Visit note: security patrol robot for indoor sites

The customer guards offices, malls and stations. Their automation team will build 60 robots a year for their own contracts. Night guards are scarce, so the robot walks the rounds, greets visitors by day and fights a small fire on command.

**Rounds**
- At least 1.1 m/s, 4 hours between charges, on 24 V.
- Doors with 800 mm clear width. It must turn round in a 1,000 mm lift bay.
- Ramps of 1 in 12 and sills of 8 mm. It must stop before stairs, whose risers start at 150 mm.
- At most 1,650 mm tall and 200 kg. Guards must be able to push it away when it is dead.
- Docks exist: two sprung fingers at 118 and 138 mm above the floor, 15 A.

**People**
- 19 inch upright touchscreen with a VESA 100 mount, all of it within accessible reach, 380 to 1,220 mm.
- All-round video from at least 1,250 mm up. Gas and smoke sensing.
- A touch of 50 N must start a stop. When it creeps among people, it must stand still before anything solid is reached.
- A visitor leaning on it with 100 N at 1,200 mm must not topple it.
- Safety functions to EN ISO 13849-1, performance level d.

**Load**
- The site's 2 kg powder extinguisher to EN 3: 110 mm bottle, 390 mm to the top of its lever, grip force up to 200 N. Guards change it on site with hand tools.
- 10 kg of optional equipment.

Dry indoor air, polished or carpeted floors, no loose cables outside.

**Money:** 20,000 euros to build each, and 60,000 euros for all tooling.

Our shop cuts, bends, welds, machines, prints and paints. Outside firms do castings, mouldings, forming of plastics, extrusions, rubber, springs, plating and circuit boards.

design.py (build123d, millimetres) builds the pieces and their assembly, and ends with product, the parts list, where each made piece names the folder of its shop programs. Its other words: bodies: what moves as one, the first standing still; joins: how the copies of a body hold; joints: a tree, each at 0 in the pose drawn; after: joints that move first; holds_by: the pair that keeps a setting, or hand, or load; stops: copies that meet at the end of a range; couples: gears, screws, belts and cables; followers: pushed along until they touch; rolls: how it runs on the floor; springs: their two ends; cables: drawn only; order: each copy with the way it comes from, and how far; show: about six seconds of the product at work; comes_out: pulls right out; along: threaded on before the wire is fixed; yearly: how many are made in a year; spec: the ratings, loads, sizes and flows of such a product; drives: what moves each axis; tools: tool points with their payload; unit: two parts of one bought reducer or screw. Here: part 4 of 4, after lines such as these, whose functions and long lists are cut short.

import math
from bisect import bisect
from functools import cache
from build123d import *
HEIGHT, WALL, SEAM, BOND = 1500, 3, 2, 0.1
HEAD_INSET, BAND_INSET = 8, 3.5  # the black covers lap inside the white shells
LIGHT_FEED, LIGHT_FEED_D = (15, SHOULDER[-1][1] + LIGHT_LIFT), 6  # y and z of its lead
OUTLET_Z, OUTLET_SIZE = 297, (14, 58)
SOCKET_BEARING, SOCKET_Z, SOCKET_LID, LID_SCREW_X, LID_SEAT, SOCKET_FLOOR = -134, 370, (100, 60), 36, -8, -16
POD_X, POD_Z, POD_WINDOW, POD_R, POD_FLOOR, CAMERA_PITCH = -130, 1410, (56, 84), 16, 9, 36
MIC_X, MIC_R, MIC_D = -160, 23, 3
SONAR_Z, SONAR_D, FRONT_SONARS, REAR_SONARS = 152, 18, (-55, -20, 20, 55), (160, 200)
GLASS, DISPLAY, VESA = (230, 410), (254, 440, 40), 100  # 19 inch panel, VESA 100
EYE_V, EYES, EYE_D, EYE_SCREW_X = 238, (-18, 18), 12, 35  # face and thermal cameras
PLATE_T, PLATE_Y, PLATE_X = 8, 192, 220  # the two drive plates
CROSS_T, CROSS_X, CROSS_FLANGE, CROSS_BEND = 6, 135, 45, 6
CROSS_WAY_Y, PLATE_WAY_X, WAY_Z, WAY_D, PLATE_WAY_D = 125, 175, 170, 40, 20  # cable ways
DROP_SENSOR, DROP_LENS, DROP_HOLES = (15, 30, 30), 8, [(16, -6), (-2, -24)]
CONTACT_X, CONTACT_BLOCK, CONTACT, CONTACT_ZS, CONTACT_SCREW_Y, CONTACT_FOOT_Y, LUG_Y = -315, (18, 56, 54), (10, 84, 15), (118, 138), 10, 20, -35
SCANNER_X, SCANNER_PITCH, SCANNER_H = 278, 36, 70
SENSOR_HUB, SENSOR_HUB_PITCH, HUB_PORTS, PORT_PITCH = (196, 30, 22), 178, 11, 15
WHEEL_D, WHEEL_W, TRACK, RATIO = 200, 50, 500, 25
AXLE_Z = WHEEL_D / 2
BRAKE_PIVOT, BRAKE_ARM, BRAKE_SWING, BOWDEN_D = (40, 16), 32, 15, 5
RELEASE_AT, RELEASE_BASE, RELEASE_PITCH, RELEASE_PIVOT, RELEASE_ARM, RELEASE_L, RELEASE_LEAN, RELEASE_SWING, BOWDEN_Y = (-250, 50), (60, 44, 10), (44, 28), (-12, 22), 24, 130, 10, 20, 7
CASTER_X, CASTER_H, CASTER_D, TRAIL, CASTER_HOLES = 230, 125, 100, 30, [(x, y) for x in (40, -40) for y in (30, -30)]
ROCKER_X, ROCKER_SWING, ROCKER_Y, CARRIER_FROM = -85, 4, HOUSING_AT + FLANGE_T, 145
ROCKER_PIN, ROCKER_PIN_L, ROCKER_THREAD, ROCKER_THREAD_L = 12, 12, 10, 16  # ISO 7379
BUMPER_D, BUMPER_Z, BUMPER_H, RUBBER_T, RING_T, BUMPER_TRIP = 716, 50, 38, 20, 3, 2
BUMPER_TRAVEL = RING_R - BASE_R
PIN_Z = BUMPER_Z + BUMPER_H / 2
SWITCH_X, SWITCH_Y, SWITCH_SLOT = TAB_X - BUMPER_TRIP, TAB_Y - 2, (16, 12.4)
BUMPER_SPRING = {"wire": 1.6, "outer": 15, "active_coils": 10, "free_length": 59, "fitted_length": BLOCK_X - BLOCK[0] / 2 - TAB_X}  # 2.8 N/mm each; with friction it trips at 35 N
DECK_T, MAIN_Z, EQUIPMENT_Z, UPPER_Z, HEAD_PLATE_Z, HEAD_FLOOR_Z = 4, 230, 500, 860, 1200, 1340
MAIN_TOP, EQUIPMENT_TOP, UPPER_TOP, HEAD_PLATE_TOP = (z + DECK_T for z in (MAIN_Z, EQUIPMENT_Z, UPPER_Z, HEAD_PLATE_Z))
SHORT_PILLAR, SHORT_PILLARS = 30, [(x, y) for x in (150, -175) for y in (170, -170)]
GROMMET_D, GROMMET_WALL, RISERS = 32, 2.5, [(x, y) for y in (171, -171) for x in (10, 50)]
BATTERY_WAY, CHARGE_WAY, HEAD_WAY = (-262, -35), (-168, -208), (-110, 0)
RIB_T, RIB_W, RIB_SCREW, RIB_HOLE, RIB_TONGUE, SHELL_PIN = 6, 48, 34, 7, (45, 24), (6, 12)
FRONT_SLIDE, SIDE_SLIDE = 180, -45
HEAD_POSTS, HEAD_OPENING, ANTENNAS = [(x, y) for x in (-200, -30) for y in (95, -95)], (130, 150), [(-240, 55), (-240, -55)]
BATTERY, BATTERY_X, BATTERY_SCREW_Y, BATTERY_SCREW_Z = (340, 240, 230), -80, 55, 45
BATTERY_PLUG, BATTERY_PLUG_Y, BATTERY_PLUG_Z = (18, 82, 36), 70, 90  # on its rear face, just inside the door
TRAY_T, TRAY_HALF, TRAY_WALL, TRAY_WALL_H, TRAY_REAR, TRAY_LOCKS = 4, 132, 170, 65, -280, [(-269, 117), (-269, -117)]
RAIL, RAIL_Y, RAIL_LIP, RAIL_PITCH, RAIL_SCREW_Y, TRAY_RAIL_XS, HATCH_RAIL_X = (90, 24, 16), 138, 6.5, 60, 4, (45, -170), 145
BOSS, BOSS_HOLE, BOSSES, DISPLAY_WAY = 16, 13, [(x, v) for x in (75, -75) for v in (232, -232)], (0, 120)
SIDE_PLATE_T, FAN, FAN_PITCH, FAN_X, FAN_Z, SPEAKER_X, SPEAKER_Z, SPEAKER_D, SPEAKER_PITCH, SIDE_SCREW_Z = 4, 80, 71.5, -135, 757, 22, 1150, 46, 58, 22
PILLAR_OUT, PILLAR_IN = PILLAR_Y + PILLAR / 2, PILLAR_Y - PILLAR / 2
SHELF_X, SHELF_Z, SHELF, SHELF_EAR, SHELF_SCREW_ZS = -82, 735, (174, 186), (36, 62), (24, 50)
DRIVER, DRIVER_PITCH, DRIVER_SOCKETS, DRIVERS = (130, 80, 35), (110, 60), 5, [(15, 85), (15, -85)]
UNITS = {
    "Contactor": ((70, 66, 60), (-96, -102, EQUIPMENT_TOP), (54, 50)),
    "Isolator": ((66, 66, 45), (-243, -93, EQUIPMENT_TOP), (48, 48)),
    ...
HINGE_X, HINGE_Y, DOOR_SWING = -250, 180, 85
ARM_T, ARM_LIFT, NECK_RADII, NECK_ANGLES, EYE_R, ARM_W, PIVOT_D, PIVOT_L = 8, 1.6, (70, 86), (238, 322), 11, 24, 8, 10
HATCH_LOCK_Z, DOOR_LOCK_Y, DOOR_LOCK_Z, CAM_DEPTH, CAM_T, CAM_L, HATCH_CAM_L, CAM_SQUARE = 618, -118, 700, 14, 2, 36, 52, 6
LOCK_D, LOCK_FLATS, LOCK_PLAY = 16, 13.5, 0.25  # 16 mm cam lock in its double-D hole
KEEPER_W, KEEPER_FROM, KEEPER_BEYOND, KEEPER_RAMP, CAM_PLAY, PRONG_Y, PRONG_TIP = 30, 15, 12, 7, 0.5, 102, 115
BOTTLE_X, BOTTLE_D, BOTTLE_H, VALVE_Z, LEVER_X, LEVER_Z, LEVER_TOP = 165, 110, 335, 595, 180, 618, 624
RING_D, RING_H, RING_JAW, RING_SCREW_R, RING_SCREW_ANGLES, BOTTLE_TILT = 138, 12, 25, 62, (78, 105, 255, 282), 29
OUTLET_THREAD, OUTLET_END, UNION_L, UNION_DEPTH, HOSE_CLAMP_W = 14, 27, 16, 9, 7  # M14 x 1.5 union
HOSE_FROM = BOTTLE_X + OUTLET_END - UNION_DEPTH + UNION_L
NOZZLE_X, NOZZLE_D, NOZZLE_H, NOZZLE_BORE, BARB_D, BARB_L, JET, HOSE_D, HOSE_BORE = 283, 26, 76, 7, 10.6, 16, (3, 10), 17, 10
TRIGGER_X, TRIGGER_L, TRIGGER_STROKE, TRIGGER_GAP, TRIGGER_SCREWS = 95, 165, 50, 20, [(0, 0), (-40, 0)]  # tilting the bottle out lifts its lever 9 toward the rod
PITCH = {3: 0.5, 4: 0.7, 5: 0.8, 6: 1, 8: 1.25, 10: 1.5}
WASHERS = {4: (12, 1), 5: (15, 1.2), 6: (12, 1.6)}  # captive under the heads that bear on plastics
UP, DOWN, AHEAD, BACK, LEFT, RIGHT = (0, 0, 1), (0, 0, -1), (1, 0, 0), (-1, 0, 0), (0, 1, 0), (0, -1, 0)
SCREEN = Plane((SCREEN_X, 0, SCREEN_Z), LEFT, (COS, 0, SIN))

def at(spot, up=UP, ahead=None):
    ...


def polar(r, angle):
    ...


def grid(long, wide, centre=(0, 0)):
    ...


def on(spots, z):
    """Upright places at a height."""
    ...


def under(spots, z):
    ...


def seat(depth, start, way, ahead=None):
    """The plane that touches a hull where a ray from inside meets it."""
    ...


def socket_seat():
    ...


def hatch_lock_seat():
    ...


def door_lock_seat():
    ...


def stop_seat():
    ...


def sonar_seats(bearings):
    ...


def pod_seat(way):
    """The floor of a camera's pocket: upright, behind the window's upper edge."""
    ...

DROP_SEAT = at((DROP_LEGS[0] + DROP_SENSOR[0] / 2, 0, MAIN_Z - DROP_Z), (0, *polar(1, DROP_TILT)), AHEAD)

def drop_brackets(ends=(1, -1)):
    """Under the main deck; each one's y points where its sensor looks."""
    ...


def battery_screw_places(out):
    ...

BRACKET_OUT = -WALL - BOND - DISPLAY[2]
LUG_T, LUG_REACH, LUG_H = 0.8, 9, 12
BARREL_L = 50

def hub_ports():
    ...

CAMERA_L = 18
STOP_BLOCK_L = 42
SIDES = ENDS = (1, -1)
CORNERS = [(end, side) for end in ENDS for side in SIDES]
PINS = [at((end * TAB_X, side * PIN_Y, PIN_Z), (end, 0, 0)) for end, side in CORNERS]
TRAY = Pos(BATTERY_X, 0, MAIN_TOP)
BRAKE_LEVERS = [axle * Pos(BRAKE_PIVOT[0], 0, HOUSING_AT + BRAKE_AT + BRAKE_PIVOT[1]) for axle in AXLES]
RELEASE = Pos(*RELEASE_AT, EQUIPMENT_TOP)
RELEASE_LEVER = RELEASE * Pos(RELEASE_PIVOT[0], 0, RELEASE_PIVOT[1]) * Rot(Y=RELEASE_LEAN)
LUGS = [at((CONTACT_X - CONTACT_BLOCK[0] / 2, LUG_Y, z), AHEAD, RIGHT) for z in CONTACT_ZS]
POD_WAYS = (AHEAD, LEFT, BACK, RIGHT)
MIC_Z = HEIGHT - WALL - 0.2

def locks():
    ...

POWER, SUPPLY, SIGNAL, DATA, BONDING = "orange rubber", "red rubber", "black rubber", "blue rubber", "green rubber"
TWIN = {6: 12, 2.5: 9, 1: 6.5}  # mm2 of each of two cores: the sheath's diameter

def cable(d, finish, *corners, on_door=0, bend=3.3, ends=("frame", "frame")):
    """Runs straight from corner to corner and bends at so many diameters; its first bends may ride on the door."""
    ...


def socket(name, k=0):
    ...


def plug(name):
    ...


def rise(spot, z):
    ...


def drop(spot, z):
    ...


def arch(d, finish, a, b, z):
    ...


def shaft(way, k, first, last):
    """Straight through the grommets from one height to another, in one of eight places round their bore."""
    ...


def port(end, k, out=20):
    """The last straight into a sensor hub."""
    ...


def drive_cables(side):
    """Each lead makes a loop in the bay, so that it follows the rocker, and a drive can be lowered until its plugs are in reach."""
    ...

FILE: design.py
def sensor_cables(end):
    """They cross the scanner's plane only behind its field of view."""
    cables, way = [], RISERS[1] if end > 0 else RISERS[0]
    through_rib = lambda y, z: [(end * (CROSS_X - 30), y, z), (end * (CROSS_X + 45), y, z)]
    for side, ports in ((end, (10, 9, 8)), (-end, (0, 1, 2))):
        tail = [(end * SWITCH_X, side * (SWITCH_Y - BARREL_L - reach), PIN_Z) for reach in (0, 14)]
        cables.append(cable(3, SIGNAL, *tail, *rise((end * 258, side * 142, PIN_Z), 158), (end * 200, side * 85, 158), *port(end, ports[0], 14)))
        for seat_ in (s for s in sonar_seats(FRONT_SONARS if end > 0 else REAR_SONARS) if s.origin.Y * side > 0):
            lead, outer = [seat_.offset(-18).origin, seat_.offset(-34).origin], abs(seat_.origin.Y) > PLATE_Y
            via = [(PLATE_WAY_X, side * y, WAY_Z) for y in (PLATE_Y + 22, PLATE_Y - 25)] if outer else [(end * 268, side * 90, 163), (end * 230, side * 55, 163)]
            cables.append(cable(3, SIGNAL, *lead, *via, *port(end, ports[1 if outer else 2], 24 if outer else 34)))
    for bracket, k in zip(drop_brackets([end]), (7, 3, 4)):
        tail = [(bracket * DROP_SEAT * Pos(0, DROP_SENSOR[1] / 2 - DROP_LENS, -DROP_SENSOR[2] - reach)).position for reach in (0, 10)]
        cables.append(cable(3, SIGNAL, *tail, (end * 200, end * hub_ports()[k], 200), *port(end, k, 30)))
    lane = 648 + 5 * end
    cables.append(cable(7, SIGNAL, *rise(plug("front sensors" if end > 0 else "rear sensors"), lane), (-25, 125 - 8 * end, lane), *shaft(way, 6 if end > 0 else 2, lane, WAY_Z + 8), *through_rib(CROSS_WAY_Y, WAY_Z + 8),
                        (end * 215, 85, WAY_Z + 8), (end * 215, 0, WAY_Z + 8), *port(end, 5, 12)))
    scanner = lambda y, down: [(end * (SCANNER_X - 25 - reach), end * y, MAIN_Z - down) for reach in (25, 0)]
    cables.append(cable(4, SIGNAL, *port(end, 6, 30)[::-1], *scanner(hub_ports()[6], 26)))
    cables.append(cable(4.5, DATA, *rise(socket("Navigation computer", int(end > 0)), 944 + 3 * end), (-30, -105, 944 + 3 * end), *shaft(RISERS[3], 1 if end > 0 else 5, 944 + 3 * end, WAY_Z + 8),
                        *through_rib(-CROSS_WAY_Y, WAY_Z + 8), (end * 205, -70, MAIN_Z - 12), (end * 205, -20, MAIN_Z - 12), *scanner(0, 12)))
    return cables


def charging_cables():
    guard, strips = "Charge guard", []
    for k, (lug, finish) in enumerate(zip(LUGS, (SIGNAL, SUPPLY))):  # single cores of 4 mm2, which climb over the rocker
        barrel, z, lane = [(lug * Pos(LUG_REACH, 0, LUG_H + reach)).position for reach in (0, 15)], WAY_Z - 10 + 5 * k, 565 + 7 * k
        strips.append(cable(4, finish, *barrel, *rise((-268, -160 + 6 * k, CONTACT_ZS[k]), z), (-170, -CROSS_WAY_Y, z), (-110, -CROSS_WAY_Y, z), (-60, -108, z), (56 + 6 * k, -108, z),
                            *shaft(RISERS[3], 6 + k, z + 12, lane), (20, -225 - 8 * k, lane), *drop(socket(guard, 1 - k), lane)))
    body = lambda x: socket_seat().from_local_coords((x, 0, SOCKET_FLOOR - 12)) + Vector(0, 0, 11)
    way = lambda k, top: shaft(CHARGE_WAY, k, EQUIPMENT_Z - 30, top)
    return [*strips, cable(TWIN[2.5], SUPPLY, *rise(body(0), SOCKET_Z + 40), *way(6, 580), *drop(socket(guard, 2), 580)),
            arch(TWIN[6], POWER, socket(guard, 3), socket("Isolator", 0), 640),
            cable(3, SIGNAL, *rise(body(-7), SOCKET_Z + 40), *way(2, 665), *drop(plug("charger") + Vector(0, 2, 0), 665)),
            arch(3, SIGNAL, socket(guard, 4), plug("charger") - Vector(0, 2, 0), 655)]


def head_cables():
    image, lane = "Image computer", lambda k: 1000 + 8 * k
    cables = [cable(3.5, DATA, *rise(socket(image, 5 + k), lane(k)), *shaft(HEAD_WAY, 2 * k, lane(k), POD_Z), pod_seat(way).offset(-POD_FLOOR - CAMERA_L).origin) for k, way in enumerate(POD_WAYS)]
    cables.append(cable(3.5, DATA, *rise(socket(image, 9), lane(4)), *shaft(HEAD_WAY, 3, lane(4), 1430), *drop((MIC_X, 0, MIC_Z - 12), 1450)))
    for k, (x, y) in enumerate(ANTENNAS):
        z = HEAD_FLOOR_Z + RIB_T + 7
        cables.append(cable(3, SIGNAL, *rise(socket("Router", 4 - k), lane(5 + k)), *shaft(HEAD_WAY, 1 + 6 * k, lane(5 + k), z + 5), (HEAD_WAY[0], 0.7 * y, z + 5), (x + 70, y, z), (x + 16, y, z)))
    feed = seat(HEAD_INSET, (0, *LIGHT_FEED), BACK).origin
    cables.append(cable(3.5, SUPPLY, *rise(plug("light"), 680), (-40, 125, 680), *shaft(RISERS[0], 4, 680, 950), (-20, 100, 950), (-130, 0, 1060), *shaft(HEAD_WAY, 5, 1100, feed.Z), (-200, *LIGHT_FEED), feed))
    return cables


def tower_cables():
    nav, image = "Navigation computer", "Image computer"
    behind = lambda x, v, out: [SCREEN.from_local_coords((x, v, BRACKET_OUT - out - reach)) for reach in (30, 0)]
    arm_z, stop = UPPER_TOP + ARM_LIFT + ARM_T + 3, stop_seat().offset(-WALL - 0.15 - STOP_BLOCK_L).origin
    neck = [Vector(HINGE_X, HINGE_Y, arm_z) + Vector(polar(r, a)) for r, a in ((80, 248), (82, 280), (82, 316), (20, NECK_ANGLES[1]))]
    pack = (TRAY * Pos(-(BATTERY[0] + BATTERY_PLUG[0]) / 2, BATTERY_PLUG_Y - BATTERY_PLUG[1] / 2, TRAY_T + BATTERY_PLUG_Z)).position
    switch = (RELEASE * Pos(12, RELEASE_BASE[1] / 2 - 3, RELEASE_BASE[2] + 12)).position
    return [
        cable(TWIN[6], POWER, pack, *rise((BATTERY_WAY[0], -100, pack.Z), pack.Z + 82), *rise((*BATTERY_WAY, 455), 620), *drop(socket("Isolator", 1), 620)),  # its bow lets the plug part
        cable(4, DATA, pack + Vector(0, 0, 12), *rise((BATTERY_WAY[0], -78, pack.Z + 12), pack.Z + 72), *shaft(BATTERY_WAY, 2, 447, 590), *drop(plug("battery"), 590)),
        arch(TWIN[6], POWER, socket("Isolator", 3), socket("Main fuse", 0), 600),
        arch(TWIN[6], POWER, socket("Main fuse", 2), socket("Contactor", 2), 615),
        arch(TWIN[2.5], SUPPLY, socket("Main fuse", 1), plug("supply"), 575),
        arch(4.5, BONDING, socket("Isolator", 2), Vector(*SHORT_PILLARS[3], EQUIPMENT_TOP) + Vector(-4.5, 0, 8), 575),
        arch(4.5, SIGNAL, plug("contactor"), socket("Contactor", 3), 595),
        cable(4.5, SIGNAL, *rise(plug("enable"), 565), (20, 85, 565), *drop(socket("left driver", 2), 565)),
        cable(3, SIGNAL, *rise(plug("release"), 540), (-175, 100, 540), (-226, 100, 540), *drop(switch, 540)),
        cable(TWIN[1], SUPPLY, *rise(plug("converter"), 690), (-20, 110, 690), *shaft(RISERS[1], 3, 690, 940), *drop(socket("Converter", 5), 940)),
        cable(4, SUPPLY, *rise(plug("trigger"), 700), *rise((TRIGGER_X - 79, 0, 700), UPPER_Z - 18), (TRIGGER_X - 62, 0, UPPER_Z - 18)),  # under the shelf and up ahead of it
        cable(4.5, SIGNAL, stop, stop + Vector(18, 0, 0), (-280, 60, 1000), (-292, 75, arm_z), *neck[:-1], *rise(neck[-1], 925), (-150, 200, 940), (-30, 200, 940), *shaft(RISERS[0], 1, 930, 672), (-30, 120, 672), *drop(plug("stop"), 672), on_door=8),
        cable(3.5, DATA, *rise(plug("link"), 659), (-30, 120, 659), *shaft(RISERS[0], 7, 659, 946), (-30, 120, 946), *drop(socket(nav, 6), 946)),
        cable(5, DATA, *rise(socket("left driver", 1), 570), (40, 45, 570), (40, -45, 570), *drop(socket("right driver", 3), 570)),
        cable(4, DATA, *rise(socket("right driver", 2), 606), *shaft(RISERS[3], 3, 606, 953), *drop(socket(nav, 2), 953)),
        cable(3.5, DATA, *rise(socket("Inertial sensor"), 575), (30, -30, 660), *shaft(RISERS[2], 1, 660, 936), (-60, -90, 936), (-100, -15, 936), *drop(socket(nav, 3), 936)),
        arch(3.5, DATA, socket("Gas sensor"), socket(nav, 7), 940),
        *[arch(5, SUPPLY, socket("Converter", k), end, z) for k, end, z in ((3, socket(nav, 5), 965), (1, socket("Router", 2), 935), (4, socket("Amplifier", 2), 928))],
        cable(5, SUPPLY, *rise(socket("Converter", 0), 949), (20, 0, 949), (40, -55, 949), *drop(socket(image, 4), 949)),
        cable(4.5, DATA, *rise(socket("Router", 1), 975), (30, 12, 975), *drop(socket(nav, 4), 975)), arch(4.5, DATA, socket("Router", 0), socket(image, 0), 940), arch(3, SIGNAL, socket(image, 3), socket("Amplifier", 1), 955),
        cable(5, SUPPLY, *rise(socket("Converter", 2), 985), *behind(DISPLAY_WAY[0] + 7, DISPLAY_WAY[1], 8)),
        cable(6, DATA, *rise(socket(image, 1), 985), *behind(DISPLAY_WAY[0] - 7, DISPLAY_WAY[1], 8)),
        cable(3.5, DATA, *rise(socket(image, 2), 1100), *behind(0, EYE_V, 0)),
        *[cable(3, SIGNAL, *rise(socket("Amplifier", k), z), *rise((SPEAKER_X, side * (PILLAR_IN + 8), z), SPEAKER_Z), (SPEAKER_X, side * (PILLAR_OUT + SIDE_PLATE_T - 24), SPEAKER_Z)) for side, k, z in ((1, 3, 920), (-1, 0, 962))],
    ]


def harness():
    return [*tower_cables(), *drive_cables(1), *drive_cables(-1), *sensor_cables(1), *sensor_cables(-1), *charging_cables(), *head_cables()]


# ---------------------------------------------------------------- product

WHITE, BLACK, GLOSS, FRAME, ZINC, ALLOY = "white paint", "black plastic", "#060608 paint", "dark grey paint", "zinc steel", "aluminium"
STEEL, SHEET, BAR, ACETAL = "mild steel S235", "aluminium 5052-H32", "aluminium 6061-T6", "acetal (POM)"
MADE = [
    (["Front shell", "Left shell", "Right shell", "Hatch", "Rear door", "Skirt strip"], "ABS", WHITE),
    (["Head cover", "Front band", "Rear band"], "PC", "#060608 plastic"),
    (["Surround"], "ABS", GLOSS),
    (["Left vent", "Right vent", "Left pocket", "Right pocket", "Socket box", "Socket lid"], "PA12", WHITE),
    (["Front pod", "Left pod", "Rear pod", "Right pod"], "PA12", GLOSS),
    (["Hatch keeper", "Door keeper", "Air duct"], "PA12", "white plastic"),
    (["Front foot rib", "Side foot rib", "Front upper rib", "Side upper rib", "Side top rib", "Band rib", "Head floor", "Hatch prong", "Surround boss"], "ABS", BLACK),
    (["Base plate", "Belly plate", "Drive plate", "Cross rib", "Front bridge", "Rocker arm", "Caster carrier", "Bumper ring", "Bumper tab", "Battery tray"], STEEL, FRAME),
    (["Deck bracket", "Screen bracket", "Fan plate", "Speaker plate", "Lock cam", "Hatch cam", "Drop bracket"], STEEL, ZINC),
    (["Main deck", "Equipment deck", "Upper deck", "Head plate", "Option shelf", "Lower door arm", "Upper door arm"], SHEET, ALLOY),
    (["Hub housing", "Wheel hub", "Outer spacer", "Short pillar", "Band post", "Head post"], BAR, ALLOY),
    (["Main pillar"], "aluminium 6063-T6", ALLOY),
    (["Axle", "Inner spacer"], "steel C45", "steel"),
    (["Rocker bush"], "phosphor bronze", "bronze"),
    (["Bumper spring"], "spring steel", "steel"),
    (["Skid", "Guide block", "Rail block", "Bottle ring", "Bottle saddle", "Bottle yoke"], ACETAL, BLACK),
    (["Contact block"], "phenolic laminate", "brown plastic"),
    (["Bumper rubber", "Stop ring"], "rubber EPDM", "black rubber"),
    (["Fan seal"], "foam", "black rubber"),
    (["Tyre"], "TPU", "dark grey rubber"),
    (["Charging strip"], "copper", "nickel"),
    (["Nozzle"], "brass C360", "blackened steel"),
    (["Power board"], "FR4", "green plastic"),
]
STANDARD = {  # machine screws come with a locking patch on the thread
    "ISO4762 M3x6": ["Speaker screw"], "ISO4762 M3x8": ["Board screw"], "ISO4762 M3x20": ["Drop sensor screw"], "ISO4762 M4x10": ["Equipment screw", "Computer screw", "Display screw", "Surround screw"],
    "ISO4762 M4x40": ["Fan screw"], "ISO4762 M5x10": ["Lug screw"], "ISO4762 M5x12": ["Sensor hub screw"],
    "ISO4762 M5x14": ["Head screw", "Trigger screw"],
    "ISO4762 M5x16": ["Band screw", "Rail screw", "Cradle screw"],
    "ISO4762 M6x10": ["Deck screw", "Main deck screw"], "ISO4762 M6x12": ["Side plate screw", "Cheek screw", "Shelf screw"], "ISO4762 M6x14": ["Tray bolt"], "ISO4762 M6x16": ["Bracket screw"],
    "ISO4762 M6x22": ["Gearbox screw"], "ISO4762 M8x12": ["Caster screw"], "ISO4762 M8x14": ["Door stop"], "ISO4762 M8x16": ["Battery screw"],
    "ISO4762 M8x20": ["Pillar screw", "Hub screw"], "ISO10642 M4x8": ["Drop bracket screw"], "ISO10642 M4x12": ["Scanner screw"], "ISO10642 M5x16": ["Nozzle screw"],
    "ISO7380 M4x8": ["Cam screw"], "ISO7380 M4x10": ["Lid screw"], "ISO7380 M6x12": ["Belly screw"], "TAPPING 2.9x9.5": ["Camera screw", "Socket screw"],
    "INSERT M4x8": ["Lid insert", "Boss insert", "Duct insert"], "INSERT M5x6": ["Rib insert"], "CLINCH M5": ["Shell nut"], "CLINCH M6": ["Tray nut"], "STANDOFF M3x12": ["Standoff"],
    "ISO7089 M6": ["Pivot washer"], "ISO4032 M6": ["Pivot nut"], "ISO7089 M16": ["Wheel washer"], "ISO7040 M16": ["Wheel nut"], "BEARING 6205": ["Bearing outer ring", "Bearing inner ring"],
}


def threads(d, places, depth, pitch=None, male=False):
    return [{"male": male, "d": d, "pitch": pitch or PITCH[d], "from": tuple(p.position), "to": tuple((p * Pos(Z=-depth)).position)} for p in places]


def bought(name, grams, finish, material=None, **more):
    return {"bought": name, "grams": grams, "finish": finish, **({"material": material} if material else {}), **more}


def unit(name, sold_as, grams, finish):
    return {name: bought(sold_as, grams, finish, threads=threads(4, under(grid(*UNITS[name][2]), 0), 8))}


def washer_screws(d, long, *names):
    screw = bought(f"socket head screw M{d}x{long} with captive {WASHERS[d][0]} mm washer", round(d * d * (long + 4 * d) / 160, 1), ZINC, "steel", threads=threads(d, [Pos()], long - WASHERS[d][1], male=True))
    return {name: screw for name in names}


def grommet(d, t, grams):
    return bought(f"grommet {d} x {d - 2 * GROMMET_WALL:g} for {t} mm sheet", grams, "black rubber", "rubber EPDM")


GEARMOTOR = "brushless servo motor 24 V 200 W with planetary gearbox 25:1, 1 N m brake with release lever and 1000-line encoder"
HAND_RELEASE = "locking hand lever for two Bowden cables, with NC switch"
CASTER, LOCK, EXTINGUISHER, ACTUATOR = "swivel castor 100 mm, ball races, 150 kg", "cam lock 16 mm, double-D", "powder extinguisher 2 kg with gauge", "screw linear actuator 24 V 300 N, 50 mm, with limit switches"
BARREL_THREAD = threads(12, [Pos(Z=BARREL_L - 4)], BARREL_L - 4, 1, True)
SLOT_NUT = bought("T-slot nut M6, slot 8", 11, ZINC, "steel", threads=threads(6, [Pos(Z=-1)], 9))
BOUGHT = {
    "Gearbox": bought(GEARMOTOR, 1700, "steel"), "Gearbox output": bought(GEARMOTOR, 900, "steel"), "Motor stator": bought(GEARMOTOR, 1300, "black paint"),
    "Motor rotor": bought(GEARMOTOR, 600, "steel"), "Brake": bought(GEARMOTOR, 650, ZINC), "Brake lever": bought(GEARMOTOR, 10, ZINC), "Encoder": bought(GEARMOTOR, 60, BLACK),
    "Release base": bought(HAND_RELEASE, 220, ZINC, threads=threads(4, under(grid(*RELEASE_PITCH), 0), 8)), "Release lever": bought(HAND_RELEASE, 120, "red plastic"),
    "Caster plate": bought(CASTER, 500, ZINC), "Caster fork": bought(CASTER, 550, ZINC), "Caster wheel": bought(CASTER, 450, "dark grey rubber"),
    "Circlip": bought("circlip DIN 472 52x2", 8, "blackened steel", "spring steel", flexible=True), "Shaft seal": bought("shaft seal DIN 3760 32x45x7", 12, "black rubber", "rubber NBR"),
    "Wheel key": bought("parallel key DIN 6885 A 6x6x18", 5, "steel", "steel C45"),
    "Shell pin": bought("grooved pin ISO 8741 6x12", 3, ZINC, "steel"), "Nozzle pin": bought("spring pin ISO 8752 3x10", 0.3, "blackened steel", "spring steel"),
    "Cable lug": bought("crimp ring lug 4 mm2, M5, right-angled", 3, "nickel", "copper"), "Lug washer": bought("conical spring washer DIN 6796 5", 0.7, ZINC, "spring steel"),
    "Guide pin": bought("shoulder screw ISO 7379 10x80 M8", 64, "steel", "steel", threads=threads(8, [Pos()], 13, male=True)),
    "Rocker pin": bought("shoulder screw ISO 7379 12x12 M10", 36, "steel", "steel", threads=threads(ROCKER_THREAD, [Pos()], ROCKER_THREAD_L, male=True)),
    "Door pivot": bought("shoulder screw ISO 7379 8x10 M6", 11, "steel", "steel", threads=threads(6, [Pos()], 11, male=True)),
    "Bracket nut": SLOT_NUT, "Side plate nut": SLOT_NUT, "Cheek nut": SLOT_NUT, "Shelf nut": SLOT_NUT,
    "Grommet": grommet(GROMMET_D, DECK_T, 3), "Rib grommet": grommet(WAY_D, CROSS_T, 5), "Plate grommet": grommet(PLATE_WAY_D, PLATE_T, 3),
    **washer_screws(4, 12, "Antenna screw"), **washer_screws(5, 12, "Top rib screw"), **washer_screws(5, 14, "Front shell screw", "Side shell screw"), **washer_screws(5, 16, "Head floor screw", "Band rib screw", "Block screw"),
    **washer_screws(5, 20, "Contact block screw"), **washer_screws(5, 25, "Strip screw"), **washer_screws(6, 14, "Skid screw"), **washer_screws(6, 40, "Yoke screw"),
    "Battery": bought("LiFePO4 battery pack 25.6 V 100 Ah in steel case, with protection board, thermistor, charge gauge on CAN and 50 A fuse", 30000, "dark blue paint", threads=threads(8, battery_screw_places(0), 16)),
    "Motor driver": bought("brushless servo driver 24 V 15 A, 30 A peak, CAN, with safe torque off, safe direction and speed monitor", 450, "black paint", threads=threads(4, under(grid(*DRIVER_PITCH), 0), 8)),
    **unit("Contactor", "DC contactor 100 A with mirror contact, coil 24 V", 420, BLACK), **unit("Isolator", "battery isolator switch 100 A", 260, "red plastic"),
    **unit("Main fuse", "fuse block, two ways: 40 A slow, 15 A", 130, BLACK), **unit("Charge guard", "ideal diode module 24 V, two inputs, each with a 20 A fuse, NC signal contact", 150, ALLOY),
    **unit("Inertial sensor", "inertial sensor, USB", 50, "orange plastic"),
    **unit("Gas sensor", "gas and smoke sensor module, USB", 70, "light grey plastic"), **unit("Navigation computer", "fanless computer 12 V 35 W", 2200, "dark grey paint"),
    **unit("Image computer", "fanless image computer 12 V 30 W", 1100, "black paint"), **unit("Converter", "DC converter 24 V to 12 V 150 W", 480, ALLOY),
    **unit("Router", "LTE and Wi-Fi router 12 V 6 W", 350, "light grey paint"), **unit("Amplifier", "audio amplifier 12 V 2 x 10 W", 200, "black paint"),
    "Scanner": bought("laser scanner 270 degrees, 24 V 4 W, with PNP field output", 130, BLACK, threads=threads(4, under(grid(SCANNER_PITCH, SCANNER_PITCH), 0), 9)),
    "Sonar": bought("ultrasonic sensor 18 mm, 24 V, output 0 to 10 V", 12, BLACK, "ABS"),
    "Drop sensor": bought("time-of-flight distance switch, 1 m, 24 V PNP", 25, BLACK), "Bumper switch": bought("inductive proximity switch M12, flush, 4 mm, 24 V PNP NO", 25, "nickel", threads=BARREL_THREAD),
    "Sensor nut": bought("panel nut M12x1", 4, "nickel", "brass", threads=threads(12, [Pos(Z=4)], 4, 1)),
    "Sensor hub": bought("sensor distribution box 24 V, 10 ports, one trunk core for each", 220, "yellow plastic", threads=threads(5, under([(side * SENSOR_HUB_PITCH / 2, 0) for side in SIDES], 0), 10)),
    "Display": bought("open-frame touch monitor 19 inch 12 V 20 W", 4200, "#c4ccd0 plastic", threads=threads(4, under(grid(VESA, VESA), BRACKET_OUT), 9)),
    "Face camera": bought("colour and thermal camera module, USB", 120, BLACK, threads=threads(4, under([(side * EYE_SCREW_X, 0) for side in SIDES], 0), 9)),
    "Camera": bought("wide-angle camera module, USB", 35, "dark grey plastic"), "Microphones": bought("four-microphone array, USB", 45, BLACK, "ABS"),
    "Antenna": bought("LTE and Wi-Fi antenna", 45, BLACK, threads=threads(4, under([(0, 0)], 0), 9)), "Fan": bought("fan 80 x 25, 24 V 2 W", 85, BLACK),
    "Fan guard": bought("stamped finger guard 80 x 80", 25, ZINC, "steel"), "Speaker": bought("speaker 50 mm 8 ohm 10 W", 130, BLACK),
    "Light line": bought("round LED neon flex 16 mm, 24 V 18 W", 520, "#b8e4ff plastic", "polyurethane rubber"), "Charging socket": bought("charging socket, D-size flange, 15 A, with NC plug switch", 30, BLACK),
    "Stop button": bought("emergency stop mushroom actuator 22 mm", 40, "red plastic", threads=threads(22, [Pos()], 18, 1.5, True)),
    "Stop contacts": bought("contact block 2 NC with fixing nut, 24 V 6 A", 35, "yellow plastic", threads=threads(22, [Pos()], 17, 1.5)),
    "Lock housing": bought(LOCK, 18, "chrome", threads=threads(LOCK_D, [Pos()], CAM_DEPTH - 1, 1, True)), "Lock barrel": bought(LOCK, 10, "blackened steel", threads=threads(4, under([(0, 0)], 0.2 - CAM_DEPTH - CAM_T), 8.8)),
    "Lock nut": bought("panel nut M16x1", 4, ZINC, "steel", threads=threads(LOCK_D, [Pos(Z=4)], 4, 1)),
    "Extinguisher": bought(EXTINGUISHER, 3700, "red paint", threads=threads(OUTLET_THREAD, [at((OUTLET_END, 0, VALVE_Z - MAIN_TOP), AHEAD)], UNION_DEPTH + 2, 1.5, True)),
    "Hose union": bought("swivel union M14x1.5 with 10 mm hose tail", 30, "brass", "brass", threads=threads(OUTLET_THREAD, under([(0, 0)], 0), UNION_DEPTH, 1.5)),
    "Valve lever": bought(EXTINGUISHER, 60, "black paint"), "Hose": bought("rubber hose 10 x 17", 60, "black rubber", "rubber EPDM", tube=HOSE_D),
    "Hose clamp": bought("open ear clamp 17 mm, band 7 x 0.6", 2, "steel", "stainless steel 304", flexible=True),
    "Trigger actuator": bought(ACTUATOR, 900, ALLOY, threads=threads(5, on(TRIGGER_SCREWS, 0), 12)), "Trigger rod": bought(ACTUATOR, 150, "steel"),
}


def c(name, *numbers):
    """Names of copies: c("Axle", 1) is one, c("Skid", 1, 4) the first to the fourth, c("Hose") the only one."""
    first, last = (numbers or (1,))[0], (numbers or (1,))[-1]
    return [f"{name}-{n}" for n in range(first, last + 1)]


def each(n, *names):
    return [f"{name}-{n}" for name in names]


def joined(kind, copies, others):
    """Each copy to its partner, or all to the only one."""
    return [[a, others[k * len(others) // len(copies)], kind] for k, a in enumerate(copies)]


def put(copies, way=UP, travel=30):
    return {"put": copies, "from": [round(v, 4) for v in way], "travel": travel}


def put_by(copies, *path):
    return {"put": copies, "path": path}


def group(name, first, *steps):
    return {"group": name, "steps": [{"put": first}, *steps]}


def wheel_body(n):
    return each(n, "Axle", "Wheel key", "Wheel hub", "Tyre", "Wheel washer", "Wheel nut", "Gearbox output") + c("Bearing inner ring", 2 * n - 1, 2 * n) + c("Inner spacer", 2 * n - 1, 2 * n)


def drive_steps(n, side):
    """A whole drive is built on the bench, set into its fork of the rocker while the chassis is bare, and screwed from outside."""
    out, back = (0, side, 0), (0, -side, 0)
    return [
        group(f"wheel {n}", c("Wheel hub", n), put(c("Tyre", n), out, 60)),
        group(f"drive {n}", c("Hub housing", n), put(each(2 * n, "Bearing outer ring", "Bearing inner ring"), back, 95), put(c("Outer spacer", n) + c("Inner spacer", 2 * n - 1), back, 80),
              put(each(2 * n - 1, "Bearing outer ring", "Bearing inner ring"), back, 70), put(c("Circlip", n), back, 55), put(c("Axle", n), back, 155), put(c("Shaft seal", n), out, 65),
              put(c("Inner spacer", 2 * n), out, 65), put(c("Wheel key", n), (-side, 0, 0)), put([f"@wheel {n}"], out, 110), put(c("Wheel washer", n), out), put(c("Wheel nut", n), out),
              put(each(n, "Gearbox", "Gearbox output", "Motor stator", "Motor rotor", "Brake", "Brake lever", "Encoder"), back, 40), put(c("Gearbox screw", 4 * n - 3, 4 * n), back, 180)),
        put([f"@drive {n}"], DOWN, 200), put(c("Hub screw", 4 * n - 3, 4 * n), out, 135),
    ]


def band_steps(n, end, name, sonars, first, extra=()):
    return [
        group(f"band rib {n}", c("Band rib", n), put(c("Band post", 4 * n - 3, 4 * n), DOWN), put(c("Band rib screw", 4 * n - 3, 4 * n)), *extra),
        group(f"band {n}", c(name), put([f"@band rib {n}"], (-end, 0, 0), 300), put(c("Skirt strip", n), (end, 0, 0)), *[put(c("Sonar", first + k), s.z_dir) for k, s in enumerate(sonar_seats(sonars))]),
        put_by([f"@band {n}"], (end * 8, 0, 0), (0, 0, 48), (end * 300, 0, 0)), put(c("Band screw", 4 * n - 3, 4 * n), DOWN),
    ]


def lock_steps(n, plane, cam):
    return [put(each(n, "Lock housing", "Lock barrel"), plane.z_dir), *[put(copies, -plane.z_dir) for copies in (c("Lock nut", n), c(cam), c("Cam screw", n))]]


def drop_steps(n):
    place = drop_brackets()[n - 1]
    out = place.x_axis.direction
    return [group(f"drop sensor {n}", c("Drop bracket", n), put(c("Drop sensor", n), out), put(c("Drop sensor screw", 2 * n - 1, 2 * n), out)), put([f"@drop sensor {n}"], DOWN, 50)]


def pod_group(n, name):
    back = -Vector(POD_WAYS[n - 1])
    return group(name, c(name), put(c("Camera", n), back), put(c("Camera screw", 2 * n - 1, 2 * n), back))


def side_shell_steps(n, name, *extra):
    """The shell slides onto its pins from behind the flank, and is screwed through the open back."""
    side = SIDES[n - 1]
    x, y = polar(1, SIDE_SLIDE)
    return [group(name, c(f"{name} shell"), put(each(n, "Side foot rib", "Side upper rib", "Side top rib") + c(f"{name} vent"), (0, -side, 0), 200), put(c("Fan seal", n), (0, -side, 0)), put(c("Rib insert", n), DOWN, 15), *extra),
            put([f"@{name}"], (-x, -side * y, 0), 300), *[put_by(c(screw, n), (0, 0, lift), (-200, -side * 150, 0)) for screw, lift in (("Side shell screw", 30), ("Top rib screw", -30))]]


def across(first, name, count, way=LEFT, travel=30):
    """So many copies from one side, and as many from the other."""
    return [put(c(name, first, first + count - 1), way, travel), put(c(name, first + count, first + 2 * count - 1), -Vector(way), travel)]


POD_NAMES = ["Front pod", "Left pod", "Rear pod", "Right pod"]
DOOR = c("Rear door") + c("Lower door arm") + c("Upper door arm") + c("Door stop", 1, 2) + c("Stop button") + c("Stop contacts") + each(2, "Lock housing", "Lock nut")
DOOR_CAM, HATCH_CAM = (each(n, "Lock barrel", "Cam screw") + c(cam) for n, cam in ((2, "Lock cam"), (1, "Hatch cam")))
ROCKER = (c("Rocker arm", 1, 2) + c("Caster carrier") + c("Rocker pin", 1, 4) + c("Stop ring", 1, 2) + c("Caster plate", 2) + c("Caster screw", 5, 8) + c("Hub screw", 1, 8) + c("Gearbox screw", 1, 8)
          + c("Bearing outer ring", 1, 4) + [name for n in (1, 2) for name in each(n, "Hub housing", "Outer spacer", "Circlip", "Shaft seal", "Gearbox", "Motor stator", "Brake", "Encoder")])
EQUIPMENT, COMPUTERS = ([f"{name}-1" for name, u in UNITS.items() if u[1][2] == z] for z in (EQUIPMENT_TOP, UPPER_TOP))
SOCKET_OUT, DOOR_LOCK = socket_seat().z_dir, door_lock_seat()

ORDER = [
    {"put": c("Drive plate", 1)}, put(c("Front bridge"), RIGHT), put(c("Drive plate", 2), RIGHT), put(c("Cross rib", 1, 2), UP, 200), put(c("Base plate", 1, 2), DOWN),
    *across(1, "Rocker bush", 1, RIGHT), *across(1, "Rib grommet", 2, AHEAD), *across(1, "Plate grommet", 1),
    *across(1, "Sensor hub", 1, AHEAD, 180), *[put_by(c("Sensor hub screw", n, n + 1), (-end * 55, 0, 0), (0, 0, 100)) for n, end in ((1, 1), (3, -1))],
    group("rocker", c("Caster carrier"), *across(1, "Rocker arm", 1)), put(["@rocker"], BACK, 400), *across(1, "Rocker pin", 1, travel=40),
    *[step for n, side in enumerate(SIDES, 1) for step in (group(f"rocker stop {n}", c("Rocker pin", n + 2), put(c("Stop ring", n), (0, -side, 0), 40)), put([f"@rocker stop {n}"], (0, side, 0), 40))],
    *drive_steps(1, 1), *drive_steps(2, -1), put(c("Belly plate"), DOWN), put(c("Belly screw", 1, 4), DOWN),
    put(each(1, "Caster plate", "Caster fork", "Caster wheel"), DOWN, 130), put(c("Caster screw", 1, 4), DOWN, 110),
    put(each(2, "Caster plate", "Caster fork", "Caster wheel"), DOWN, 130), put(c("Caster screw", 5, 8), DOWN, 110),
    put(c("Skid", 1, 4), DOWN), put(c("Skid screw", 1, 4), DOWN),
    group("bumper", c("Bumper ring"), put(c("Bumper tab", 1, 4), UP, 40)),
    *[put(c("Guide block", n), (0, side, 0)) for n, (_, side) in enumerate(CORNERS, 1)], put(c("Block screw", 1, 8), DOWN),
    *[step for n, (_, side) in enumerate(CORNERS, 1) for step in (group(f"switch {n}", c("Bumper switch", n), put(c("Sensor nut", n), (0, side, 0))), put([f"@switch {n}"], (0, side, 0), 60), put(c("Sensor nut", n + 4), (0, -side, 0), 40))],
    put(["@bumper"], UP, 220), put(c("Bumper spring", 1, 4)),
    *across(1, "Guide pin", 2, AHEAD, 150), *across(1, "Bumper rubber", 1, AHEAD),
    group("main deck", c("Main deck"), put(c("Shell nut", 1, 4) + c("Tray nut", 1, 2), DOWN), put(c("Grommet", 1, 4) + c("Shell pin", 1, 6) + c("Nozzle pin")),
          *[step for n in range(1, 7) for step in drop_steps(n)], put(c("Drop bracket screw", 1, 12)),
          put(c("Main pillar", 1, 2) + c("Short pillar", 1, 4) + c("Rail block", 1, 4) + c("Bottle ring") + c("Nozzle")),
          put(c("Pillar screw", 1, 6) + c("Rail screw", 1, 8) + c("Cradle screw", 1, 4) + c("Nozzle screw"), DOWN), put(c("Scanner", 1, 2), DOWN), put(c("Scanner screw", 1, 8))),
    put(["@main deck"], UP, 120), put(c("Main deck screw", 1, 4)),
    group("equipment", c("Equipment deck"), put(c("Standoff", 1, 6), DOWN), put(c("Grommet", 5, 10)),
          put(EQUIPMENT + c("Motor driver", 1, 2) + c("Rail block", 5, 6) + c("Bottle saddle") + c("Power board")), put(c("Release base") + c("Release lever")),
          put(c("Equipment screw", 1, 32) + c("Rail screw", 9, 12) + c("Cradle screw", 5, 6), DOWN), put(c("Board screw", 1, 6))),
    put(["@equipment"], UP, 720), put(c("Pillar screw", 7, 10)),
    put(c("Bracket nut", 1, 4), UP, 700), put(c("Deck bracket", 1, 4), UP, 60), put(c("Deck screw", 1, 4), DOWN), *across(1, "Bracket screw", 2, AHEAD, 20),
    put(c("Side plate nut", 1, 4) + c("Shelf nut", 1, 4), UP, 500), *across(1, "Fan plate", 1), *across(1, "Side plate screw", 2),
    *[step for n, side in enumerate(SIDES, 1) for step in (group(f"duct {n}", c("Air duct", n), put(c("Duct insert", 4 * n - 3, 4 * n), (0, side, 0))), put([f"@duct {n}"], BACK, 100))],
    *across(1, "Fan", 1), *across(1, "Fan guard", 1), *across(1, "Fan screw", 4, travel=50),
    put(c("Option shelf"), UP, 500), *across(1, "Shelf screw", 2, RIGHT),
    put(c("Bracket nut", 5, 8), UP, 400), *across(5, "Deck bracket", 2, AHEAD), *across(5, "Bracket screw", 2, AHEAD),
    group("computers", c("Upper deck"), put(c("Shell nut", 5, 6), DOWN), put(c("Grommet", 11, 14) + c("Shell pin", 7, 10)), put(COMPUTERS), put(c("Computer screw", 1, 24), DOWN),
          put(c("Trigger actuator") + c("Trigger rod"), DOWN), put(c("Trigger screw", 1, 2))),
    put(["@computers"], UP, 600), put(c("Deck screw", 5, 8)),
    # the bottle goes in as it is changed: tilted, under the trigger and past the nozzle
    {**put_by(c("Extinguisher") + c("Valve lever"), tuple(Vector(UP).rotate(Axis.Y, BOTTLE_TILT) * 200), (250, 0, 0)), "turn": {"at": (BOTTLE_X + BOTTLE_D / 2, 0, MAIN_TOP), "axis": LEFT, "angle": BOTTLE_TILT}},
    put(c("Bottle yoke"), AHEAD, 80), put(c("Yoke screw", 1, 2), AHEAD, 60), put(c("Hose union"), AHEAD),
    {"put": c("Hose"), "in_place": "threaded"}, {"put": c("Hose clamp", 1, 2), "in_place": "opened"},  # the hose is bent and pushed onto its two tails
    put(c("Side plate nut", 5, 8) + c("Cheek nut", 1, 4), UP, 200), *across(1, "Speaker plate", 1), *across(5, "Side plate screw", 2), *across(1, "Speaker", 1), *across(1, "Speaker screw", 4),
    group("surround", c("Surround"), put(c("Surround boss", 1, 4), -SCREEN.z_dir), put(c("Boss insert", 1, 4), -SCREEN.z_dir)),
    group("screen", c("Screen bracket"), put(c("Display") + c("Face camera"), SCREEN.z_dir), put(c("Display screw", 1, 6), -SCREEN.z_dir), put(["@surround"], SCREEN.z_dir, 60), put(c("Surround screw", 1, 4), -SCREEN.z_dir)),
    put(["@screen"], AHEAD, 300), *across(1, "Cheek screw", 2, RIGHT),
    group("head plate", c("Head plate"), put(c("Grommet", 15) + c("Shell pin", 11, 12))), put(["@head plate"]), put(c("Pillar screw", 11, 12)),
    *[pod_group(n + 1, name) for n, name in enumerate(POD_NAMES)],
    group("head floor", c("Head floor"), put(c("Head post", 1, 4), DOWN), put(c("Head floor screw", 1, 4) + c("Antenna", 1, 2)), put(c("Antenna screw", 1, 2), DOWN)),
    group("head", c("Head cover"), put(c("Microphones"), DOWN, 300), *[put_by([f"@{name}"], tuple(-40 * Vector(way)), (0, 0, -280)) for name, way in zip(POD_NAMES, POD_WAYS)], put(["@head floor"], DOWN, 230)),
    put(["@head"], UP, 60), put(c("Head screw", 1, 4), DOWN),
    put(c("Pivot washer", 1, 2)), put(c("Lower door arm") + c("Upper door arm"), BACK, 200), put(c("Door pivot", 1, 2)), put(c("Pivot nut", 1, 2), DOWN), put(c("Door stop", 1, 2)),
    *band_steps(1, 1, "Front band", FRONT_SONARS, 1),
    *band_steps(2, -1, "Rear band", REAR_SONARS, 5, [put(c("Contact block")), put(c("Contact block screw", 1, 2), DOWN), put(c("Charging strip", 1, 2), BACK), put(c("Strip screw", 1, 4), AHEAD),
                                                      *[put(c(name, 1, 2), AHEAD) for name in ("Cable lug", "Lug washer", "Lug screw")]]),
    group("hatch", c("Hatch"), put(c("Hatch prong", 1, 2), BACK), *lock_steps(1, hatch_lock_seat(), "Hatch cam")[:2]),

    group("front", c("Front shell"), put(c("Front foot rib", 1, 2) + c("Front upper rib", 1, 2) + c("Left pocket") + c("Right pocket") + c("Hatch keeper"), BACK, 330), put(["@hatch"], AHEAD, 200),
          *lock_steps(1, hatch_lock_seat(), "Hatch cam")[2:]),
    put(["@front"], AHEAD, 420), put(c("Front shell screw", 1, 4)),
    *side_shell_steps(1, "Left"),
    *side_shell_steps(2, "Right", put(c("Door keeper"), -door_lock_seat().z_dir), put(c("Socket box"), -SOCKET_OUT, 60), put(c("Lid insert", 1, 2) + c("Charging socket"), SOCKET_OUT, 50),
                      put(c("Socket screw", 1, 2), SOCKET_OUT), put(c("Socket lid"), SOCKET_OUT), put(c("Lid screw", 1, 2), SOCKET_OUT)),
    group("battery", c("Battery tray"), put(c("Battery"), UP, 80), *across(1, "Battery screw", 2, AHEAD)), put(["@battery"], BACK, 450), put(c("Tray bolt", 1, 2)),
    group("door", c("Rear door"), *lock_steps(2, DOOR_LOCK, "Lock cam"), put(c("Stop button"), stop_seat().z_dir), put(c("Stop contacts"), -stop_seat().z_dir)),
    {**put_by(["@door"], tuple(DOOR_LOCK.z_dir * 3 - DOOR_LOCK.x_dir * 27), (-200, 0, 0)), "turn": {"at": tuple(DOOR_LOCK.from_local_coords((KEEPER_FROM + 6, 0, -WALL))), "axis": UP, "angle": 1.5}},
    {"put": c("Light line"), "in_place": "wound"},  # it is bent along the seam and pressed onto its tape
]

JOINS = [
    # MAG fillet welds
    *joined("weld", c("Cross rib", 1, 2), c("Base plate", 1, 2)),
    *[[a, b, "weld"] for a in c("Base plate", 1, 2) + c("Cross rib", 1, 2) + c("Front bridge") for b in c("Drive plate", 1, 2)],
    *joined("weld", c("Rocker arm", 1, 2), c("Caster carrier")), *joined("weld", c("Bumper tab", 1, 4), c("Bumper ring")),
    *joined("press", c("Bearing outer ring", 1, 4), c("Hub housing", 1, 2)), *joined("press", c("Bearing inner ring", 1, 4), c("Axle", 1, 2)), *joined("press", c("Shaft seal", 1, 2), c("Hub housing", 1, 2)),
    *joined("press", c("Rocker bush", 1, 2), c("Drive plate", 1, 2)), *joined("press", c("Stop ring", 1, 2), c("Rocker pin", 3, 4)),
    *joined("press", c("Shell pin", 1, 6) + c("Nozzle pin"), c("Main deck")), *joined("press", c("Shell pin", 7, 10), c("Upper deck")), *joined("press", c("Shell pin", 11, 12), c("Head plate")),
    # clinched: the sheet flows into their knurl and groove
    *joined("press", c("Shell nut", 1, 4) + c("Tray nut", 1, 2), c("Main deck")), *joined("press", c("Standoff", 1, 6), c("Equipment deck")), *joined("press", c("Shell nut", 5, 6), c("Upper deck")),
    # knurled inserts, melted in
    *joined("press", c("Lid insert", 1, 2), c("Socket box")), *joined("press", c("Boss insert", 1, 4), c("Surround boss", 1, 4)), *joined("press", c("Rib insert", 1, 2), c("Side top rib", 1, 2)),
    *joined("press", c("Duct insert", 1, 8), c("Air duct", 1, 2)),
    ["Hose-1", "Nozzle-1", "press"], ["Hose-1", "Hose union-1", "press"], *joined("clamp", c("Hose clamp", 1, 2), c("Hose")), ["Bottle yoke-1", "Extinguisher-1", "clamp"],
    # two-part acrylic adhesive; polyurethane under the tyres and the bumper's rubber
    *joined("glue", c("Tyre", 1, 2), c("Wheel hub", 1, 2)), *joined("glue", c("Bumper rubber", 1, 2), c("Bumper ring")),
    *joined("glue", c("Front foot rib", 1, 2) + c("Front upper rib", 1, 2) + c("Left pocket") + c("Right pocket") + c("Hatch keeper"), c("Front shell")),
    *joined("glue", each(1, "Side foot rib", "Side upper rib", "Side top rib", "Left vent"), c("Left shell")),
    *joined("glue", each(2, "Side foot rib", "Side upper rib", "Side top rib") + each(1, "Right vent", "Socket box", "Door keeper"), c("Right shell")),
    *joined("glue", c("Fan seal", 1, 2), each(1, "Left vent", "Right vent")), *joined("glue", c("Hatch prong", 1, 2), c("Hatch")), *joined("glue", each(1, "Lower door arm", "Upper door arm"), c("Rear door")),
    *joined("glue", each(1, *POD_NAMES, "Head floor"), c("Head cover")), *joined("glue", c("Surround boss", 1, 4), c("Surround")),
    *joined("glue", each(1, "Band rib", "Skirt strip"), c("Front band")), *joined("glue", each(2, "Band rib", "Skirt strip"), c("Rear band")),
    # mounting tape, which peels off when they are changed
    *joined("glue", each(1, "Microphones", "Light line"), c("Head cover")), ["Light line-1", "Front shell-1", "glue"], *joined("glue", c("Sonar", 1, 4), c("Front band")), *joined("glue", c("Sonar", 5, 6), c("Rear band")),
]
WHEEL_SPEED = 3000 * 6 / RATIO  # degrees a second: 1.26 m/s
LEVER_SWING = round(math.degrees(math.atan((TRIGGER_STROKE - TRIGGER_GAP) / (LEVER_X - TRIGGER_X)))) + 3

product = {
    "name": "Security patrol robot",
    "yearly": 60,
    "pieces": {
        **{name: {"folder": name.lower().replace(" ", "_"), "material": material, "finish": finish} for names, material, finish in MADE for name in names},
        **{name: {"bought": size} for size, names in STANDARD.items() for name in names},
        **BOUGHT,
    },
    "bodies": {
        "frame": c("Base plate"),
        "left wheel": wheel_body(1), "right wheel": wheel_body(2), "left rotor": c("Motor rotor", 1), "right rotor": c("Motor rotor", 2),
        "front fork": c("Caster fork", 1), "front caster": c("Caster wheel", 1), "rear fork": c("Caster fork", 2), "rear caster": c("Caster wheel", 2),
        "rocker": ROCKER,
        "release": c("Release lever"), "left brake lever": c("Brake lever", 1), "right brake lever": c("Brake lever", 2),
        "bumper": c("Bumper ring") + c("Bumper rubber", 1, 2) + c("Bumper tab", 1, 4) + c("Guide pin", 1, 4),
        "trigger": c("Trigger rod"), "lever": c("Valve lever"),
        "door": DOOR, "door cam": DOOR_CAM,
        "hatch": c("Hatch") + c("Hatch prong", 1, 2) + each(1, "Lock housing", "Lock nut"), "hatch cam": HATCH_CAM,
    },
    "joins": JOINS,
    "joints": [
        {"name": "suspension", "type": "hinge", "on": "frame", "moves": "rocker", "at": (ROCKER_X, 0, AXLE_Z), "axis": LEFT, "range": [-ROCKER_SWING, ROCKER_SWING]},
        *[{"name": f"{name} {part}", "type": "hinge", "on": "rocker", "moves": f"{name} {part}", "at": (0, side * TRACK / 2, AXLE_Z), "axis": LEFT} for part in ("wheel", "rotor") for name, side in (("left", 1), ("right", -1))],
        *[{"name": f"{name} swivel", "type": "hinge", "on": base, "moves": f"{name} fork", "at": (end * CASTER_X, 0, CASTER_H), "axis": UP} for name, base, end in (("front", "frame", 1), ("rear", "rocker", -1))],
        *[{"name": f"{name} caster", "type": "hinge", "on": f"{name} fork", "moves": f"{name} caster", "at": (end * CASTER_X - TRAIL, 0, CASTER_D / 2), "axis": LEFT} for name, end in (("front", 1), ("rear", -1))],
        {"name": "bumper", "type": "slide", "on": "frame", "moves": "bumper", "at": (0, 0, PIN_Z), "axis": AHEAD, "range": [-BUMPER_TRAVEL, BUMPER_TRAVEL]},
        {"name": "trigger", "type": "slide", "on": "frame", "moves": "trigger", "at": (TRIGGER_X, 0, LEVER_TOP + TRIGGER_GAP), "axis": DOWN, "range": [0, TRIGGER_STROKE]},
        {"name": "valve lever", "type": "hinge", "on": "frame", "moves": "lever", "at": (LEVER_X, 0, LEVER_Z), "axis": RIGHT, "range": [0, LEVER_SWING]},
        {"name": "brake release", "type": "hinge", "on": "frame", "moves": "release", "at": tuple(RELEASE_LEVER.position), "axis": RIGHT, "range": [0, RELEASE_SWING], "holds_by": each(1, "Release base", "Release lever")},
        *[{"name": f"{name} brake lever", "type": "hinge", "on": "rocker", "moves": f"{name} brake lever", "at": tuple(place.position), "axis": UP, "range": [0, BRAKE_SWING]} for name, place in zip(("left", "right"), BRAKE_LEVERS)],
        {"name": "door", "type": "hinge", "on": "frame", "moves": "door", "at": (HINGE_X, HINGE_Y, EQUIPMENT_TOP), "axis": DOWN, "range": [0, DOOR_SWING], "after": {"door lock": 90}, "holds_by": "hand"},
        {"name": "door lock", "type": "hinge", "on": "door", "moves": "door cam", "at": tuple(locks()[1].position), "axis": tuple(door_lock_seat().z_dir), "range": [0, 90], "holds_by": each(2, "Lock housing", "Lock barrel")},
        {"name": "hatch", "type": "slide", "on": "frame", "moves": "hatch", "at": (HATCH_RAIL_X, 0, EQUIPMENT_TOP), "axis": AHEAD, "range": [0, 80], "after": {"hatch lock": 90}, "comes_out": True},
        {"name": "hatch lock", "type": "hinge", "on": "hatch", "moves": "hatch cam", "at": tuple(locks()[0].position), "axis": tuple(hatch_lock_seat().z_dir), "range": [0, 90], "holds_by": each(1, "Lock housing", "Lock barrel")},
    ],
    "stops": [
        *[{"joint": "suspension", "at": end * ROCKER_SWING, "between": ["Stop ring-1", "Drive plate-1"]} for end in ENDS],
        {"joint": "bumper", "at": -BUMPER_TRAVEL, "between": ["Bumper ring-1", "Base plate-1"]}, {"joint": "bumper", "at": BUMPER_TRAVEL, "between": ["Bumper ring-1", "Base plate-2"]},
        {"joint": "door", "at": 0, "between": ["Rear door-1", "Door keeper-1"]}, {"joint": "door", "at": DOOR_SWING, "between": ["Door stop-1", "Equipment deck-1"]},
        {"joint": "hatch", "at": 0, "between": ["Hatch-1", "Hatch keeper-1"]},
    ],
    "couples": [
        *[{"follows": f"{name} rotor", "drive": f"{name} wheel", "ratio": RATIO, "between": each(n, "Motor rotor", "Gearbox output"), "unit": True} for n, name in ((1, "left"), (2, "right"))],
        *[{"follows": f"{name} brake lever", "drive": "brake release", "ratio": BRAKE_SWING / RELEASE_SWING, "cable": True} for name in ("left", "right")],
    ],
    "followers": [{"joint": "valve lever", "between": ["Valve lever-1", "Trigger rod-1"], "toward": -1}],  # the valve's own spring lifts the lever
    "drives": [
        *[{"joint": f"{name} wheel", "by": each(n, "Motor stator", "Motor rotor"), "rated": 14, "peak": 28, "speed": WHEEL_SPEED, "brake": True} for n, name in ((1, "left"), (2, "right"))],
        {"joint": "trigger", "by": ["Trigger actuator-1", "Trigger rod-1"], "rated": 300, "peak": 300, "speed": 10, "brake": True},
    ],
    "rolls": {"along": AHEAD, "wheels": [["left wheel", "Tyre-1"], ["right wheel", "Tyre-2"], ["front caster", "Caster wheel-1"], ["rear caster", "Caster wheel-2"]]},
    "springs": [
        *[{"copy": f"Bumper spring-{k + 1}", "from": ["bumper", tuple(pin.position)], "to": ["frame", tuple((pin * Pos(Z=BUMPER_SPRING["fitted_length"])).position)]} for k, pin in enumerate(PINS)],
    ],
    # 24 V: battery 25.6 V 100 Ah with its 50 A fuse -> plug -> isolator -> fuse block, 2 x 6 mm2. Its 40 A way -> contactor -> both motor drivers (15 A, 30 A peak each), 2 x 6 mm2;
    #   each driver -> its motor (4 x 1.5 mm2) and encoder; CAN runs from driver to driver and to the navigation computer
    # 24 V, 9 A: the 15 A way -> power board, 2 x 2.5 mm2, fused there: converter 7.5 A; light, fans and both sensor hubs 3 A; stop chain 3 A; trigger 3 A.
    #   A second CAN runs from the navigation computer through the board to the battery, which ends it and reports its charge and current; a TVS array clamps it at each of the board's two plugs
    # Stop chain, two channels: the button's first contact and the brake release's switch feed the contactor's coil, whose mirror contact the board reads;
    #   its second feeds both brakes, the trigger's relays and the drivers' safe torque off (looped through their link). The board switches their low sides, and the brakes' high side too, and reads both brake leads back
    # Hubs: six sonars, six drop sensors, four bumper switches and the field outputs of both scanners, each on a core of its own (trunks of 12 and 10). The scanners' data go to the navigation computer,
    #   which also feeds the inertial and gas sensors
    # Protective stop: gates on the board drop brakes and torque, without the controller, when a bumper switch or a drop sensor opens, when a scanner's field is entered above 0.15 m/s
    #   (the drivers' speed monitors), and while a charger is plugged in or feeds. The controller can mute only the first, once for each trip, for 5 s, under 0.15 m/s, and the drivers then run only away from it
    # 12 V, 8 A: converter -> both computers, router, amplifier, display; image computer -> display, five cameras, microphones, amplifier -> speakers; router -> antennas
    # Charging, 15 A: the rear strips (4 mm2, lugs bolted to the copper) and the flank's socket (2 x 2.5 mm2) -> charge guard, whose diodes keep them dead off the dock -> the isolator's battery stud, 2 x 6 mm2:
    #   switched off, the robot is dead and still charges. The socket's plug switch and the guard's contact, open while it conducts, go to the board; to leave the dock the robot has the battery end the charge
    # The battery's minus is bonded to the frame at the isolator
    "cables": harness(),
    "order": ORDER,
    "show": [
        {"light": True, "seconds": 0.4},
        {"move": {"roll": 1200}, "seconds": 2},
        {"move": {"bumper": -BUMPER_TRAVEL}, "seconds": 0.3},
        {"move": {"bumper": 0, "front swivel": 180, "rear swivel": 180}, "seconds": 0.5},
        {"move": {"roll": 600}, "seconds": 1.2},
        {"move": {"trigger": TRIGGER_STROKE, "door lock": 90}, "seconds": 1},
        {"move": {"door": DOOR_SWING - 5}, "seconds": 1.2},
        {"move": {"brake release": RELEASE_SWING}, "seconds": 0.4},
    ],
    "tools": [{"on": "Option shelf-1", "at": (SHELF_X, 0, SHELF_Z + DECK_T), "payload_kg": 10}],  # optional equipment
    "spec": {
        "size": [BUMPER_D, BUMPER_D, HEIGHT], "grams": 165000, "volts": 24, "run_hours": 4,  # the mass is an estimate: 150 to 180 kg
        "work": [{"drive": "trigger", "by": "motor", "out": "valve lever", "travel": 20, "newtons": 200 * (LEVER_X - TRIGGER_X), "rated": 300}],  # EN 3 allows a squeeze grip 200 N
        "flows": [{"of": "nitrogen with powder", "bar": 8, "in": (HOSE_FROM, 0, VALVE_Z), "out": (NOZZLE_X + NOZZLE_D / 2 - 3, 0, OUTLET_Z), "bore": JET[0] - 0.5}],
    },
}
